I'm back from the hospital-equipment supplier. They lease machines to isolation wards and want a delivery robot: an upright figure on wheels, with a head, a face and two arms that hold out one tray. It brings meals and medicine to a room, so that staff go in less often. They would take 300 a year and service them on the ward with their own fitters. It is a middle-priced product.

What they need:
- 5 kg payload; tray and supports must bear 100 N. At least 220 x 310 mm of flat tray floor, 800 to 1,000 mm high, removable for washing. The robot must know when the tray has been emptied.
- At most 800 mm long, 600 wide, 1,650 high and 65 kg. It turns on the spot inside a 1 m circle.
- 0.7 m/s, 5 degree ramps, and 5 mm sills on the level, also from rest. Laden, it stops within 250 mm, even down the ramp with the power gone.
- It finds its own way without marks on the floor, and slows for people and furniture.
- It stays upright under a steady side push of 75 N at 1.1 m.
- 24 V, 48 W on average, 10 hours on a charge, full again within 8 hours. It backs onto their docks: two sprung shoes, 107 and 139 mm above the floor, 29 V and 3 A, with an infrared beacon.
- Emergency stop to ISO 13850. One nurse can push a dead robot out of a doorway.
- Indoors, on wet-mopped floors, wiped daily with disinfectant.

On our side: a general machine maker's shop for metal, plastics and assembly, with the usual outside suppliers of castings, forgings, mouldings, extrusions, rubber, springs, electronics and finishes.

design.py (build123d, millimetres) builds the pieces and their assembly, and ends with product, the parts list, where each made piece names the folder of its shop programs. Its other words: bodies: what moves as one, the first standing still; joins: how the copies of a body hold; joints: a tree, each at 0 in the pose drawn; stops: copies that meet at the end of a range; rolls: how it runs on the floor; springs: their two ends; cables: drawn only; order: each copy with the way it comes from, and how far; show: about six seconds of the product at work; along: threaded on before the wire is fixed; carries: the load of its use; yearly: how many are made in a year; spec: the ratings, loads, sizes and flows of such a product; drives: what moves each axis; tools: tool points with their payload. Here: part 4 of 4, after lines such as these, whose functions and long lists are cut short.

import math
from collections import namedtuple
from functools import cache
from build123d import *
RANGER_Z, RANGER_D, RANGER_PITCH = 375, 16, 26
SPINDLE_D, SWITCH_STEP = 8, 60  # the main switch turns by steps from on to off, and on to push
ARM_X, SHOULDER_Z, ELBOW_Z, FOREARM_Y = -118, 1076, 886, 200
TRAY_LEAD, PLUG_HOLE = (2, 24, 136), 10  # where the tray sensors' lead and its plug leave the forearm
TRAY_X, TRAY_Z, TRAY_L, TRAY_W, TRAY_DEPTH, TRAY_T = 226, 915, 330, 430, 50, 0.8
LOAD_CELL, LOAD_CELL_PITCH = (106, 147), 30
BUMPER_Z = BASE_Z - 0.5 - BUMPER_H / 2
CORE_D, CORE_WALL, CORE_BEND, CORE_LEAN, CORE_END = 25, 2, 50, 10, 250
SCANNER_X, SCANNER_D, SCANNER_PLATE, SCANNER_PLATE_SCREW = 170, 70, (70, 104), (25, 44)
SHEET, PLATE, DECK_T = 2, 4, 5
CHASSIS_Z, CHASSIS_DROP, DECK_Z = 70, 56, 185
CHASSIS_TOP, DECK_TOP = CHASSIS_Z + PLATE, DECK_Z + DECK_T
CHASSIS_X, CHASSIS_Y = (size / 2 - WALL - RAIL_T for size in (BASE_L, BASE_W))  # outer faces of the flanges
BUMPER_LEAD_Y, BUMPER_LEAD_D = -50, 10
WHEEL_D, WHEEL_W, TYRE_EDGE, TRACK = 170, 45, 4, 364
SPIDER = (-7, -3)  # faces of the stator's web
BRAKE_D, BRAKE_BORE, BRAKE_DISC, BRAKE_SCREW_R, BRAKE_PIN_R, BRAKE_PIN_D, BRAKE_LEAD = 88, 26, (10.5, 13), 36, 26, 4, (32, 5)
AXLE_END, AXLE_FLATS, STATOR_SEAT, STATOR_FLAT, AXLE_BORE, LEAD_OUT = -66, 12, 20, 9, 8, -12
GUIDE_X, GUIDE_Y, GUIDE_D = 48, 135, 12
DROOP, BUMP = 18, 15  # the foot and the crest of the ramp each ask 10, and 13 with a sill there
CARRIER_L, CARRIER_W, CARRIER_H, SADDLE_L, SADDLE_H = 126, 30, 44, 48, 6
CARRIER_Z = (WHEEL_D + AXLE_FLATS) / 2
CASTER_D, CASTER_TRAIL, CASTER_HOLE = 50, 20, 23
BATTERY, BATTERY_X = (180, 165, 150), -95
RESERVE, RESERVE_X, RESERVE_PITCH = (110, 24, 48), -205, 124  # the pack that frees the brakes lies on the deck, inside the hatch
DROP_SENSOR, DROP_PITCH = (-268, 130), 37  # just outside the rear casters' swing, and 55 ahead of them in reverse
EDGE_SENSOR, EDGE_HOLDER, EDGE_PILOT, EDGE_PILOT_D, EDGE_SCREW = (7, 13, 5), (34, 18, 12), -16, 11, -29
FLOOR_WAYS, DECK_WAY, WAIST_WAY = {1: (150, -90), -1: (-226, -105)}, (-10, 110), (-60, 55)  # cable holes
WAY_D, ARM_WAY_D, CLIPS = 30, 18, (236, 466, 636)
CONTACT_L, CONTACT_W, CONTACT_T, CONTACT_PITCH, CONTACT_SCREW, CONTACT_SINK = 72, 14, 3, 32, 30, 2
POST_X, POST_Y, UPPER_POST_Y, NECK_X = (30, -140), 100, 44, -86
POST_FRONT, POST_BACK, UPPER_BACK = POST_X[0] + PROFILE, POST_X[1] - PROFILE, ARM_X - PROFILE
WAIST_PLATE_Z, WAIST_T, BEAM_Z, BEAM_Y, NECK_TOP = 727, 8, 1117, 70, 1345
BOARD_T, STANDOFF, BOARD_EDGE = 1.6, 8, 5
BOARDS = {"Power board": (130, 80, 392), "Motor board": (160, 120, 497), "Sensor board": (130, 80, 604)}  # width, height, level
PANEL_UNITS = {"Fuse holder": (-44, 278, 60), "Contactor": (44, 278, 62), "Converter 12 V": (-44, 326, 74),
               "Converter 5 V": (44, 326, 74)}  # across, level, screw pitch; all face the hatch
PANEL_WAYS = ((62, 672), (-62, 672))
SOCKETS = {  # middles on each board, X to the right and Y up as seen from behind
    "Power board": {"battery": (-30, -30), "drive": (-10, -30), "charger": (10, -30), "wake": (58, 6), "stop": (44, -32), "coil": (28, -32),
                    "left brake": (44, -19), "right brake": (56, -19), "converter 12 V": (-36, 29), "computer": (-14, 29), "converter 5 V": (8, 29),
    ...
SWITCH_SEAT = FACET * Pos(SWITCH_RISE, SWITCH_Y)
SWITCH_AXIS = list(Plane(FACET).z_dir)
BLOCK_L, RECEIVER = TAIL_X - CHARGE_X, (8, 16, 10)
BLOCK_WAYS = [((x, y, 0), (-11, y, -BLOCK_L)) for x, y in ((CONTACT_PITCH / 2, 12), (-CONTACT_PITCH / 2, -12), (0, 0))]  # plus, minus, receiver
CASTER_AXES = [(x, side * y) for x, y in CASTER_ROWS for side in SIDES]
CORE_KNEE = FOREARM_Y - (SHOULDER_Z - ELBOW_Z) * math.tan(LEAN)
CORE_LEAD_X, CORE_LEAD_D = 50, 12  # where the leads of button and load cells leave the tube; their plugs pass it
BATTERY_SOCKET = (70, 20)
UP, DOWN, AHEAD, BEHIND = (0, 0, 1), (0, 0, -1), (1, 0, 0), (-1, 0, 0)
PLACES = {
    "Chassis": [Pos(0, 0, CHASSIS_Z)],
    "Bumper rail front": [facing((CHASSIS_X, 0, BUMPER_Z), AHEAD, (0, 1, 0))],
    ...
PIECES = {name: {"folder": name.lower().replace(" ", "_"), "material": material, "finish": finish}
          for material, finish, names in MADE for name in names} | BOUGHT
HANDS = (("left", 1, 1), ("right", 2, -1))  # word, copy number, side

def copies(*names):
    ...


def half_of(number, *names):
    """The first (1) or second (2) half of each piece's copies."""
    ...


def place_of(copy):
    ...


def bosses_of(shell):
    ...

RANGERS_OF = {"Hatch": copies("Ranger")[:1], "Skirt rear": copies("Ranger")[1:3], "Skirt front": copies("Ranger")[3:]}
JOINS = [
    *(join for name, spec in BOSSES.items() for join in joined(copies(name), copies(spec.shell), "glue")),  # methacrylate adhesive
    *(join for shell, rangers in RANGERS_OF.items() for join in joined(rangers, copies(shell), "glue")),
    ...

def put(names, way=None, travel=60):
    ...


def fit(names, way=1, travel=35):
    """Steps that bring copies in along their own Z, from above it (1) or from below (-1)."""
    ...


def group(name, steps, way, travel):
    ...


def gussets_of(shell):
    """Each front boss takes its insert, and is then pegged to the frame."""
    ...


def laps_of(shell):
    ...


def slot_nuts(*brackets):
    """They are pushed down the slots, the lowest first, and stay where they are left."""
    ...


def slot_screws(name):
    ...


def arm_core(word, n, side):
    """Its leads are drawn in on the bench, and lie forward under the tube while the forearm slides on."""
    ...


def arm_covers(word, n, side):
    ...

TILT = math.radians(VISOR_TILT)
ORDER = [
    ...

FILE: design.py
    *group("base cover", [
        put(copies("Base cover")),
        *fit(bosses_of("Base cover") + copies("Nose boss"), -1),
        *fit(copies("Switch plate")),
        put(copies("Main switch bezel", "Main switch knob"), SWITCH_AXIS, 40),
        *fit(copies("Main switch"), -1, 20),
    ], UP, 700),
    *fit(copies("Tail screw", "Nose screw")),
    *group("scanner", [put(copies("Scanner plate")), put(copies("Laser scanner"), UP), *fit(half_of(1, "Scanner screw"))], DOWN, 230),
    *fit(half_of(2, "Scanner screw"), travel=190),
    *fit(copies("Charging block"), travel=80),
    *fit(copies("Block screw", "Charging contact", "Docking receiver"), travel=80),
    *fit(copies("Contact screw")),
    # Frame and electrics
    *slot_nuts("Hood", "Panel", "Bracket", "Strap", "Clip"),
    *group("hood", [
        put(copies("Scanner hood")),
        put(copies("Edge sensor holder"), DOWN),
        *fit(copies("Holder screw", "Edge sensor"), travel=15),
    ], UP, 550),
    *slot_screws("Hood"),  # along the scanner slot, with a 250 mm hex blade
    *group("board panel", [
        put(copies("Board panel")),
        *fit(copies("Standoff"), -1),
        *fit(copies("Unit nut")),
        *fit(copies("Panel grommet", *PANEL_UNITS)),
        *fit(copies("Unit screw")),
        *fit(copies(*BOARDS)),
        *fit(copies("Board screw")),
    ], AHEAD, 300),
    *slot_screws("Panel"),
    put(copies("Shell bracket"), BEHIND),
    *slot_screws("Bracket"),
    *fit(copies("Cable clip")),
    *slot_screws("Clip"),
    *group("waist", [put(copies("Waist plate")), put(copies("Upper post", "Waist grommet"), UP), *fit(half_of(1, "Upper post screw"))], UP, 60),
    *fit(half_of(2, "Post screw")),
    *slot_nuts("Rail", "Screen"),
    *group("shoulders", [
        put(copies("Shoulder beam")),
        *fit(copies("Flange nut", "Shoulder grommet")),
        put(copies("Neck post"), UP),
        *fit(copies("Neck screw")),
    ], UP, 100),
    *fit(half_of(2, "Upper post screw")),
    put(copies("Nape nut"), UP, 230),
    *slot_nuts("Head", "Face"),
    put(copies("Chest rail"), BEHIND),
    *slot_screws("Rail"),
    *(step for hand in HANDS for step in arm_core(*hand)),
    *fit(copies("Flange screw"), travel=20),
    put(copies("Nut bar"), AHEAD, 150),
    # Skirt
    *gussets_of("Skirt front"),
    *fit(copies("Apron screw")),
    *fit(bosses_of("Skirt rear")),
    *fit(copies("Skirt screw"), travel=100),
    *group("front skirt", [
        put(copies("Skirt front")),
        *fit(RANGERS_OF["Skirt front"] + copies("Speaker ring"), -1),
        *fit(copies("Speaker"), -1),
        *laps_of("Skirt"),
    ], AHEAD, 400),
    {"group": "rear skirt", "steps": [
        put(copies("Skirt rear")),
        *(step for n, level in ((1, "upper"), (2, "lower"))
          for step in group(f"{level} ledge", [put([f"Hatch ledge {level}-1"]), *fit(half_of(n, "Hatch insert"))], AHEAD, 300)),
        *fit(RANGERS_OF["Skirt rear"], -1),
        *fit(copies("Wake button")),
        *fit(copies("Wake nut"), -1),
        *fit(copies("Stop plate")),
        *fit(copies("Stop button")),
        *fit(copies("Stop switch"), -1, 20),
    ]},
    {"put": ["@rear skirt"], "path": [[0, 0, 60], [-350, 0, 0]]},
    put(copies("Charging surround"), BEHIND),
    *(put([f"Side cover {word}-1"], (0, side, 0), 100) for word, _, side in HANDS),
    # Torso and arms
    *group("screen", [
        put(copies("Screen case", "Screen glass")),
        *fit(copies("Screen bracket"), -1),
        *fit(copies("Computer"), travel=80),
        *fit(copies("Computer screw", "Antenna")),
    ], BEHIND, 150),
    *slot_screws("Screen"),
    *gussets_of("Torso front"),
    *fit(bosses_of("Torso rear")),
    *fit(copies("Torso screw", "Nape screw"), travel=110),
    *group("back", [put(copies("Torso rear")), *laps_of("Torso")], BEHIND, 200),
    *group("chest", [put(copies("Torso front")), *fit(copies("Microphone"), -1)], (1, 0, 0.25), 450),
    *fit(copies("Lap screw"), travel=12),
    *(step for hand in HANDS for step in arm_covers(*hand)),
    put(copies("Tray spacer"), UP),
    *group("tray carrier", [put(copies("Tray carrier")), put(copies("Tray sensor"), DOWN), *fit(copies("Cell screw", "Sensor pad"))], UP, 60),
    *fit(copies("Carrier screw")),
    # Head
    put(copies("Neck collar"), UP, 220),
    *group("head bracket", [put(copies("Head bracket")), *fit(copies("Ear nut"))], BEHIND, 60),
    *slot_screws("Head"),
    put(copies("Face bracket"), AHEAD),
    *slot_screws("Face"),
    put(copies("Face display"), AHEAD),
    *fit(copies("Display screw")),
    *gussets_of("Head front"),
    *fit(bosses_of("Head rear")),
    *fit(copies("Head screw"), travel=110),
    *group("skull", [put(copies("Head rear")), put(copies("Head lap"), AHEAD)], BEHIND, 200),
    put(copies("Head front"), AHEAD, 200),
    put(copies("Visor"), (math.cos(TILT), 0, math.sin(TILT)), 200),
    *fit(copies("Ear ring")),
    *fit(copies("Ear screw")),
    *fit(copies("Ear disc")),
    # Battery, through the hatch as in service; hatch and tray
    {"put": copies("Battery"), "path": [[0, 0, 195], [-350, 0, 0]]},
    {"put": copies("Battery strap"), "path": [[0, 0, 50], [-200, 0, 0]]},
    *slot_screws("Strap"),
    *group("hatch", [put(copies("Hatch")), *fit(RANGERS_OF["Hatch"], -1)], BEHIND, 80),
    *fit(copies("Hatch screw")),
    put(copies("Tray"), UP),
]

BODIES, JOINTS, STOPS, SPRINGS, DRIVES = {"frame": copies("Chassis")}, [], [], [], []
for word, n, side in HANDS:
    carrier, wheel, lift = f"{word} carrier", f"{word} wheel", f"{word} suspension"
    BODIES[carrier] = half_of(n, "Wheel carrier", "Guide bush", "Axle clamp", "Clamp screw", "Axle", "Axle sleeve", "Motor stator", "Encoder head",
                              "Encoder screw", "Brake body", "Brake screw", "Bearing inner ring")
    BODIES[wheel] = half_of(n, "Hub shell", "Hub cover", "Hub screw", "Motor rotor", "Encoder ring", "Brake disc", "Bearing outer ring", "Tyre")
    JOINTS.append({"name": lift, "type": "slide", "on": "frame", "moves": carrier, "at": [GUIDE_X, side * GUIDE_Y, CARRIER_Z + CARRIER_H / 2],
                   "axis": UP, "range": [-DROOP, BUMP]})
    JOINTS.append({"name": wheel, "type": "hinge", "on": carrier, "moves": wheel, "at": [0, side * TRACK / 2, WHEEL_D / 2], "axis": [0, 1, 0]})
    STOPS.append({"joint": lift, "at": BUMP, "between": [f"Wheel carrier-{n}", f"Bump stop-{n}"]})
    STOPS.append({"joint": lift, "at": -DROOP, "between": [f"Wheel carrier-{n}", f"Buffer ring-{2 * n}"]})
    DRIVES.append({"joint": wheel, "by": [f"Motor stator-{n}", f"Motor rotor-{n}"], "rated": 4, "peak": 10, "speed": 475, "brake": True})  # 0.7 m/s
    for spring in half_of(n, "Spring"):
        x, y, z = place_of(spring).position
        SPRINGS.append({"copy": spring, "from": [carrier, [x, y, z]], "to": ["frame", [x, y, DECK_Z]]})
for n, (x, y) in enumerate(CASTER_AXES, 1):
    fork, wheel = f"caster fork {n}", f"caster wheel {n}"
    BODIES |= {fork: [f"Caster fork-{n}"], wheel: [f"Caster wheel-{n}"]}
    JOINTS.append({"name": f"caster swivel {n}", "type": "hinge", "on": "frame", "moves": fork, "at": [x, y, 60], "axis": UP})
    JOINTS.append({"name": wheel, "type": "hinge", "on": fork, "moves": wheel, "at": [x - CASTER_TRAIL, y, CASTER_D / 2], "axis": [0, 1, 0]})
BODIES["switch knob"] = copies("Main switch knob")
JOINTS.append({"name": "main switch", "type": "hinge", "on": "frame", "moves": "switch knob", "at": list(SWITCH_SEAT.position), "axis": SWITCH_AXIS,
               "range": [0, 2 * SWITCH_STEP], "holds_by": copies("Main switch bezel", "Main switch knob")})
BODIES["tray"] = copies("Tray")  # it lifts out forward, clear of the chin
JOINTS.append({"name": "tray", "type": "slide", "on": "frame", "moves": "tray", "at": [TRAY_X, 0, TRAY_Z], "axis": [0.28, 0, 0.96], "range": [0, 100],
               "loose": True})

# ---------------------------------------------------------------- harness
CORE, LEAD, THIN, PAIR, MULTICORE = 3.5, 3, 2.5, 2, 4  # diameters: 2.5 mm2 core or motor phases, sensor lead, arm, encoder or charger lead, brake lead, supply or USB
FUSE_Z = PANEL_UNITS["Fuse holder"][1]
RED, DARK, GREY = "red rubber", "black rubber", "grey rubber"
LANE_PITCH, UNDER_DECK, UNDER_COMPUTER, OVER_COMPUTER, PAST_PLUG, BY_POST = 4.3, 158, 850, 1005, 430, (2, 86)
LANES = [(ring * LANE_PITCH * math.cos(k * math.tau / 6 / ring), ring * LANE_PITCH * math.sin(k * math.tau / 6 / ring))
         for ring in (1, 2) for k in range(6 * ring)]


def run(d, corners, body="frame"):
    """Points and directions along straight runs. Corners are rounded by 3.3 diameters, or by their fourth number."""
    points = [Vector(tuple(corner)[:3]) for corner in corners]
    ways = [(b - a).normalized() for a, b in zip(points, points[1:])]
    stations = [(points[0], ways[0])]
    for corner, point, before, after in zip(corners[1:], points[1:], ways, ways[1:]):
        setback = (*corner, 3.3 * d)[3] * math.tan(math.radians(before.get_angle(after)) / 2)
        stations += [(point - before * setback, before), (point + after * setback, after)] if setback > 0.3 else [(point, after)]
    return [[body, [round(v, 2) for v in point], [round(v, 4) for v in way]] for point, way in [*stations, (points[-1], ways[-1])]]


def cable(d, finish, *corners):
    return {"d": d, "finish": finish, "through": run(d, corners)}


def at(name, number, *points):
    """Points of a copy, given in its own coordinates."""
    return [(PLACES[name][number - 1] * Pos(*point)).position for point in points]


def into(board, socket, depth, pin=0):
    """Into a socket, from the plane x = depth."""
    x, y = SOCKETS[board][socket]
    return [(reach, -x - pin, BOARDS[board][2] + y) for reach in (depth, POST_FRONT + SHEET - STANDOFF - BOARD_T)]


def loom(side, lane, *levels):
    """Along a front post, through its clips."""
    return [(DECK_WAY[0] + LANES[lane][0], side * (DECK_WAY[1] + LANES[lane][1]), z) for z in levels]


def loom_into(side, lane, board, socket, depth, pin=0, rise=0):
    plug = into(board, socket, depth, pin)
    return [*loom(side, lane, plug[0][2] + rise), *plug]


def to_power(side, lane, socket, depth, pin=0, rise=0):
    """Close round the front post and along the panel, clear of the battery's way."""
    start, *plug = loom_into(side, lane, "Power board", socket, depth, pin, rise)
    return [start, (BY_POST[0], side * BY_POST[1], start[2]), *plug]


def under_deck(side, lane, way):
    """To the foot of a loom, from the nose (1) or the tail (-1)."""
    x, y, z = loom(side, lane, UNDER_DECK + way * LANES[lane][0])[0]
    return [(x + way * 100, y, z), (x, y, z)]


def through_panel(way, lane, behind, ahead):
    y, z = (a + 2 * b for a, b in zip(PANEL_WAYS[way], LANES[lane]))
    return [(behind, y, z), (ahead, y, z)]


def through_waist(side, lane):
    x, y = WAIST_WAY[0] + LANES[lane][0], side * (WAIST_WAY[1] + LANES[lane][1])
    return [*loom(side, lane, CLIPS[-1] + 20), (x, y, WAIST_PLATE_Z - 15), (x, y, WAIST_PLATE_Z + 40)]


def to_computer(y, end=-1):
    """Between the upper posts to a port in its lower (-1) or upper (1) edge."""
    port, = at("Computer", 1, (end * 42, -y, 16))
    level = OVER_COMPUTER if end > 0 else UNDER_COMPUTER
    return [(-75, y, level), (port.X, y, level), port]


def along_arm(side, shift):
    """Past an upper post into the arm's core, and out again through its underside."""
    x, gap = ARM_X + shift, side * (BEAM_Y - PLATE - 9)
    return [(-70 + shift, gap, SHOULDER_Z - 100), (-70 + shift, gap, SHOULDER_Z + shift), (x, gap, SHOULDER_Z + shift),
            (x, side * CORE_KNEE, SHOULDER_Z + shift, CORE_BEND),
            (x, side * (FOREARM_Y + shift), ELBOW_Z, CORE_BEND), *((CORE_LEAD_X, side * (FOREARM_Y + shift), ELBOW_Z - drop) for drop in (0, 21))]


def from_block(way, depth, side, lane):
    """Out of the charging block and round the battery."""
    start, end = (Vector(point) for point in BLOCK_WAYS[way])
    inside = at("Charging block", 1, *(start + (end - start) * (reach / BLOCK_L) for reach in (depth, BLOCK_L + 16 + 5 * way)))
    return [*inside, (-196, side * 96, 125 + 6 * way), *under_deck(side, lane, -1)]


def from_battery(pin, rise):
    """Out of the pack's plug, which is pulled before the pack is lifted."""
    x, y = BATTERY_SOCKET
    return at("Battery", 1, *((x, y + pin, BATTERY[2] + 8 + z) for z in (0, rise)))


def from_switch(name, terminal, side, lane):
    return [*at(name, 1, (terminal, 0, -38), (terminal, 0, -62)), *under_deck(side, lane, -1)]


def from_floor(way, start, turn, lane, socket, depth):
    """Up through the chassis at the nose (1) or the tail (-1), inside the deck's pillar."""
    x, y = (a + b for a, b in zip(FLOOR_WAYS[way], (LANES[lane][0], -LANES[lane][1])))
    level = 100 + LANES[lane][0]
    return [start, (*turn, start[2]), (x, y, start[2]), (x, y, level), (x - way * 32, y + 7, level + 10), *under_deck(-1, lane, way),
            *loom_into(-1, lane, "Sensor board", socket, depth, rise=1.5 * depth - 14)]


def edge_lead(n, way, lane):
    """Through the holder's pilot, up in front of the panel and through it."""
    return cable(THIN, GREY, *at("Edge sensor", n, (0, 0, -EDGE_SENSOR[2])), *at("Edge sensor holder", n, (EDGE_PILOT, 0, -2), (EDGE_PILOT, 0, 40)),
                 *through_panel(way, lane, 20 - 4 * n, 72)[::-1], *into("Sensor board", f"edge {n}", 20 - 4 * n))


def cell_lead(first, second):
    """The four half bridges are wired in a ring, and read as one."""
    start, end = (at("Tray sensor", n, (0, 0, -3))[0] for n in (first, second))
    way = (end - start).normalized()
    reach = 11 if abs(way.X) > 0.5 else LOAD_CELL_PITCH / 2 + 5
    return cable(PAIR, GREY, start + way * reach, end - way * reach)


def hub_cable(word, n, side, d, lane, offset, start, plug):
    """Out through the hollow axle, off its middle by the offset; a free loop takes up the suspension's travel."""
    up, aside = offset
    inside = at("Axle", n, *start, (up, aside, LEAD_OUT - up), (up, aside, AXLE_END - 19 + 2 * side * aside))
    x, y, z = loom(side, lane, UNDER_DECK - 20)[0]
    return {"d": d, "finish": DARK, "through": run(d, [*inside, inside[-1] + (40, 0, 15)], f"{word} carrier") + run(d, [(x + 50, y, z), (x, y, z), *plug])}


def hub_cables(word, n, side):
    hand, level = (word, n, side), LEAD_OUT - 1.2
    return [
        hub_cable(*hand, CORE, 16, (-1, 1.3), [(BRAKE_D / 2, 1.3, SPIDER[0]), (26, 1.3, LEAD_OUT + 1)], loom_into(side, 16, "Motor board", f"{word} motor", 2)),
        hub_cable(*hand, THIN, 17, (-1, -1.8), [(21, -1.8, LEAD_OUT + 1)], loom_into(side, 17, "Motor board", f"{word} encoder", 2)),
        hub_cable(*hand, PAIR, 6, (1.2, -0.6), [(*BRAKE_LEAD, SPIDER[1]), (*BRAKE_LEAD, level), (17, 0, level)],
                  to_power(side, 6, f"{word} brake", 4 - 2 * side)),
    ]


def ranger_lead(n, socket, depth, *via):
    return cable(LEAD, GREY, *into("Sensor board", f"ranger {socket}", depth)[::-1], *via, *at("Ranger", n, (0, 0, -42), (0, 0, -20)))


# Supply rails
#   24 V battery, 21 A peak: pack (XT60) > 25 A fuse > main switch > power board "battery" (XT30), in 2.5 mm2
#   24 V drive, 18 A peak: power board "drive" > contactor (50 A) > motor board "supply" (XT30), in 2.5 mm2
#   24 V switched, 2.5 A: the power board's 3 A fuse and load switch > both converters, the motor board's logic, the stop circuit and the brakes
#   12 V, 5 A: converter (VH) > power board > computer (Micro-Fit, 0.9 A) > screen (0.5 A)
#   5 V, 5 A: converter (Mini-Fit) > power board > computer > scanner (0.5 A) and face display (0.6 A), and > 1 A fuse > sensor board (0.4 A)
#   29 V charge, 3 A for 7.6 hours: contacts > power board "charger" (VH, in 1 mm2) > diode > battery, and > diode and 100 ohms > reserve battery (50 mA at most)
#   24 V reserve, 0.7 A for an hour: reserve battery > power board "reserve" > 1 A fuse > "release" > the main switch's second pole > both brakes
# Drives and inputs
#   Each motor, 0.8 N m/A, 12.5 A peak: a bridge of the motor board, "left motor" or "right motor" (Sabre, 18 A), 3 x 0.75 mm2 PTFE wire through its axle
#     With the pack cut off, a chopper on the motor board takes what the motors feed back (12 W at most), and holds the drive rail at 31 V.
#   Each encoder and its Hall sensors: motor board "left encoder" or "right encoder", seven cores through the axle
#   Each brake, 0.33 A: power board "left brake" or "right brake", two cores through the axle. The brakes close at rest and whenever the supply is lost;
#     the main switch, turned past off to push, frees them whatever the state of stop button, pack, main fuse and computer, with the drives dead.
#     The plugs' housings go onto these three leads once they are through the axle.
#   Stop button: power board "stop", four cores; one contact feeds the contactor's coil ("coil") and both brakes, the other tells the motor board
#   Wake button: power board "wake". Rangers, edge and drop sensors, bumpers, home buttons, tray, dock receiver: the sensor board's sockets of those names
#   Scanner and face display (USB), screen, microphone and speaker: the computer, which reaches the boards over CAN. There is no fan.
CABLES = [
    # Power
    cable(CORE, RED, *from_battery(3.6, 44), *at("Fuse holder", 1, (18, 0, 26))),
    cable(CORE, RED, *from_switch("Main switch", -6, 1, 3), *loom(1, 3, FUSE_Z), (*BY_POST, FUSE_Z), *at("Fuse holder", 1, (-12, 0, 44), (-12, 0, 26))),
    cable(CORE, RED, *from_switch("Main switch", 6, 1, 12), *to_power(1, 12, "battery", 12, -2.5)),
    cable(CORE, DARK, *from_battery(-3.6, 25), (8, 16, 290), *into("Power board", "battery", 8, 2.5)),
    cable(CORE, RED, *into("Power board", "drive", 16, 2.5)[::-1], *at("Contactor", 1, (-14, 42, 32), (-14, 22, 32))),
    cable(CORE, RED, *into("Motor board", "supply", 8, 2.5)[::-1], *at("Contactor", 1, (0, 42, 32), (0, 22, 32))),
    cable(CORE, DARK, *into("Power board", "drive", 12, -2.5)[::-1], *into("Motor board", "supply", 12, -2.5)),
    cable(THIN, RED, *from_block(0, CONTACT_SINK, 1, 14), *to_power(1, 14, "charger", 4, -2, 20)),
    cable(THIN, DARK, *from_block(1, CONTACT_SINK, 1, 13), *to_power(1, 13, "charger", 0, 2, 28)),
    cable(LEAD, "green rubber", *into("Power board", "battery", 20, 2.5)[::-1], *at("Unit screw", 1, (0, 0, 28), (0, 0, 2))),  # ties the frame to minus
    *(cable(MULTICORE, DARK, *into("Power board", f"converter {volts} V", 8)[::-1], *at(f"Converter {volts} V", 1, (3.5, 14, 42), (3.5, 14, 22)))
      for volts in (12, 5)),
    cable(MULTICORE, DARK, *to_power(1, 4, "computer", 2)[::-1], *through_waist(1, 4), *to_computer(26)),
    # Stop circuit, brake release, wake button and links between the boards
    cable(THIN, GREY, *from_switch("Main switch", 0, 1, 15), *to_power(1, 15, "release", 10)),
    *(cable(PAIR, finish, *at("Reserve battery", 1, *((x, -8, z) for x in (RESERVE[0] / 2, POST_Y + 25))), *loom(1, lane, DECK_TOP + z),
            *to_power(1, lane, "reserve", 6, pin, 6 - pin)) for finish, z, lane, pin in ((RED, 26, 10, -2), (DARK, 20, 9, 2))),
    cable(LEAD, GREY, *at("Stop switch", 1, (0, 0, -38), (0, 0, -90)), *loom(-1, 13, CLIPS[-1] + 22), *to_power(-1, 13, "stop", 2)),
    cable(LEAD, GREY, *into("Power board", "coil", 22)[::-1], *at("Contactor", 1, (14, 42, 28), (14, 22, 28))),
    cable(LEAD, GREY, *at("Wake button", 1, (0, 0, -26), (0, 0, -90)), *loom(-1, 14, CLIPS[1] + 60), *to_power(-1, 14, "wake", 2)),
    cable(LEAD, GREY, *into("Power board", "motor link", 20)[::-1], (20, -72, PAST_PLUG), *into("Motor board", "link", 20)),
    cable(LEAD, GREY, *into("Power board", "sensor link", 14)[::-1], (14, -72, PAST_PLUG), *into("Sensor board", "link", 14)),
    # Motors, encoders and brakes
    *(lead for hand in HANDS for lead in hub_cables(*hand)),
    # Sensors
    *(cable(LEAD, GREY, *from_floor(-1, (DROP_SENSOR[0], side * (DROP_SENSOR[1] - 14), CHASSIS_Z - 11), (DROP_SENSOR[0], y), lane, f"drop {n}", -24 + 4 * n))
      for (_, n, side), y, lane in zip(HANDS, (-75, -92), (5, 1))),
    *(cable(LEAD, GREY, *from_floor(way, (way * (CHASSIS_X - PLATE - 2), BUMPER_LEAD_Y, BUMPER_Z), (way * 245, BUMPER_LEAD_Y),
                                    lane, f"bumper {n}", -12 + 4 * n))
      for n, way, lane in ((1, 1, 0), (2, -1, 4))),
    *(edge_lead(n, 0, lane) for n, lane in ((1, 0), (2, 1), (3, 5))),
    cable(LEAD, GREY, *from_block(2, RECEIVER[2], -1, 15), *loom_into(-1, 15, "Sensor board", "dock", 4, rise=-8)),
    *(ranger_lead(n, socket, 8, *loom(side, 11, 586, CLIPS[1] - 22), (-110, side * 140, RANGER_Z)) for n, socket, side in ((2, 3, 1), (3, 6, -1))),
    *(ranger_lead(n, socket, 14, *loom(side, 8, 600, CLIPS[1] - 30)) for n, socket, side in ((4, 2, 1), (5, 7, -1))),
    *(ranger_lead(n, socket, 21, *through_panel(way, lane, 21, 80)) for n, socket, way, lane in ((6, 1, 0, 3), (7, 8, 1, 3), (8, 4, 0, 2))),
    ranger_lead(1, 5, -20, (-170, 60, 600), (-150, 0, 450)),  # long enough to unplug with the hatch in hand
    *(cable(THIN, GREY, *loom_into(side, 3, "Sensor board", f"home {n}", depth, rise=28)[::-1], *through_waist(side, 3), *along_arm(side, 1.5),
            *at("Home button", n, (-side * 9, 0, -26), (-side * 9, 0, -10))) for (_, n, side), depth in zip(HANDS, (-30, 8))),
    cable(THIN, GREY, *loom_into(-1, 14, "Sensor board", "tray", 12, rise=12)[::-1], *through_waist(-1, 14), *along_arm(-1, -1.5),
          *at("Forearm right", 1, (-21, -14.6, TRAY_LEAD[2]), (TRAY_LEAD[0], -14.6, TRAY_LEAD[2]), (TRAY_LEAD[0], -50, TRAY_LEAD[2])),
          *at("Tray sensor", 4, (5, 8, -6))),
    *(cell_lead(*ends) for ends in ((1, 2), (2, 4), (4, 3), (3, 1))),
    # Computer
    cable(LEAD, GREY, *loom_into(-1, 16, "Sensor board", "computer", 18)[::-1], *through_waist(-1, 16), *to_computer(-16)),
    cable(MULTICORE, DARK, (SCANNER_X, 0, DECK_Z), (SCANNER_X, 0, UNDER_DECK), *under_deck(-1, 2, 1), *through_waist(-1, 2), *to_computer(-26)),
    cable(LEAD, GREY, *at("Speaker", 1, (0, 0, -28), (0, 0, -55)), (75, 14, WAIST_PLATE_Z + 15), *to_computer(14)),
    cable(THIN, GREY, *at("Microphone", 1, (0, 0, -8), (0, 0, -40)), *to_computer(0, 1)),
    cable(MULTICORE, DARK, *at("Face display", 1, (-35, 30, 0), (-35, 30, -30)), (-75, -30, 1230), *to_computer(-29, 1)),
    cable(MULTICORE, DARK, *at("Computer", 1, (-42, 0, 16), (-82, 0, 16), (-82, 0, -SHEET))),
]

product = {
    "name": "Hospital delivery robot",
    "yearly": 300,
    "pieces": PIECES,
    "bodies": BODIES,
    "joins": JOINS,
    "joints": JOINTS,
    "stops": STOPS,
    "springs": SPRINGS,
    "drives": DRIVES,
    "tools": [{"on": "Tray carrier-1", "at": [TRAY_X, 0, TRAY_Z], "payload_kg": 5}],
    "rolls": {"along": AHEAD, "wheels": [[f"{word} wheel", f"Tyre-{n}"]
                                         for word, n, _ in HANDS] + [[f"caster wheel {n}", f"Caster wheel-{n}"] for n in range(1, 5)]},
    "carries": [{"on": ["Tray-1"], "newtons": 100}],
    "cables": CABLES,
    "order": ORDER,
    "show": [
        {"move": {"roll": 1000}, "seconds": 2.4},
        {"move": {"tray": 90}, "seconds": 0.8},
        {"move": {"tray": 0}, "seconds": 0.8},
        {"move": {"roll": 940, **{f"caster swivel {n}": 180 for n in range(1, 5)}}, "seconds": 0.9},
        {"move": {"roll": 790}, "seconds": 1.5, "steady": True},
    ],
    "spec": {"grams": 56000, "size": [700, 510, 1500], "volts": 24, "watts": 48, "run_hours": 10},
}
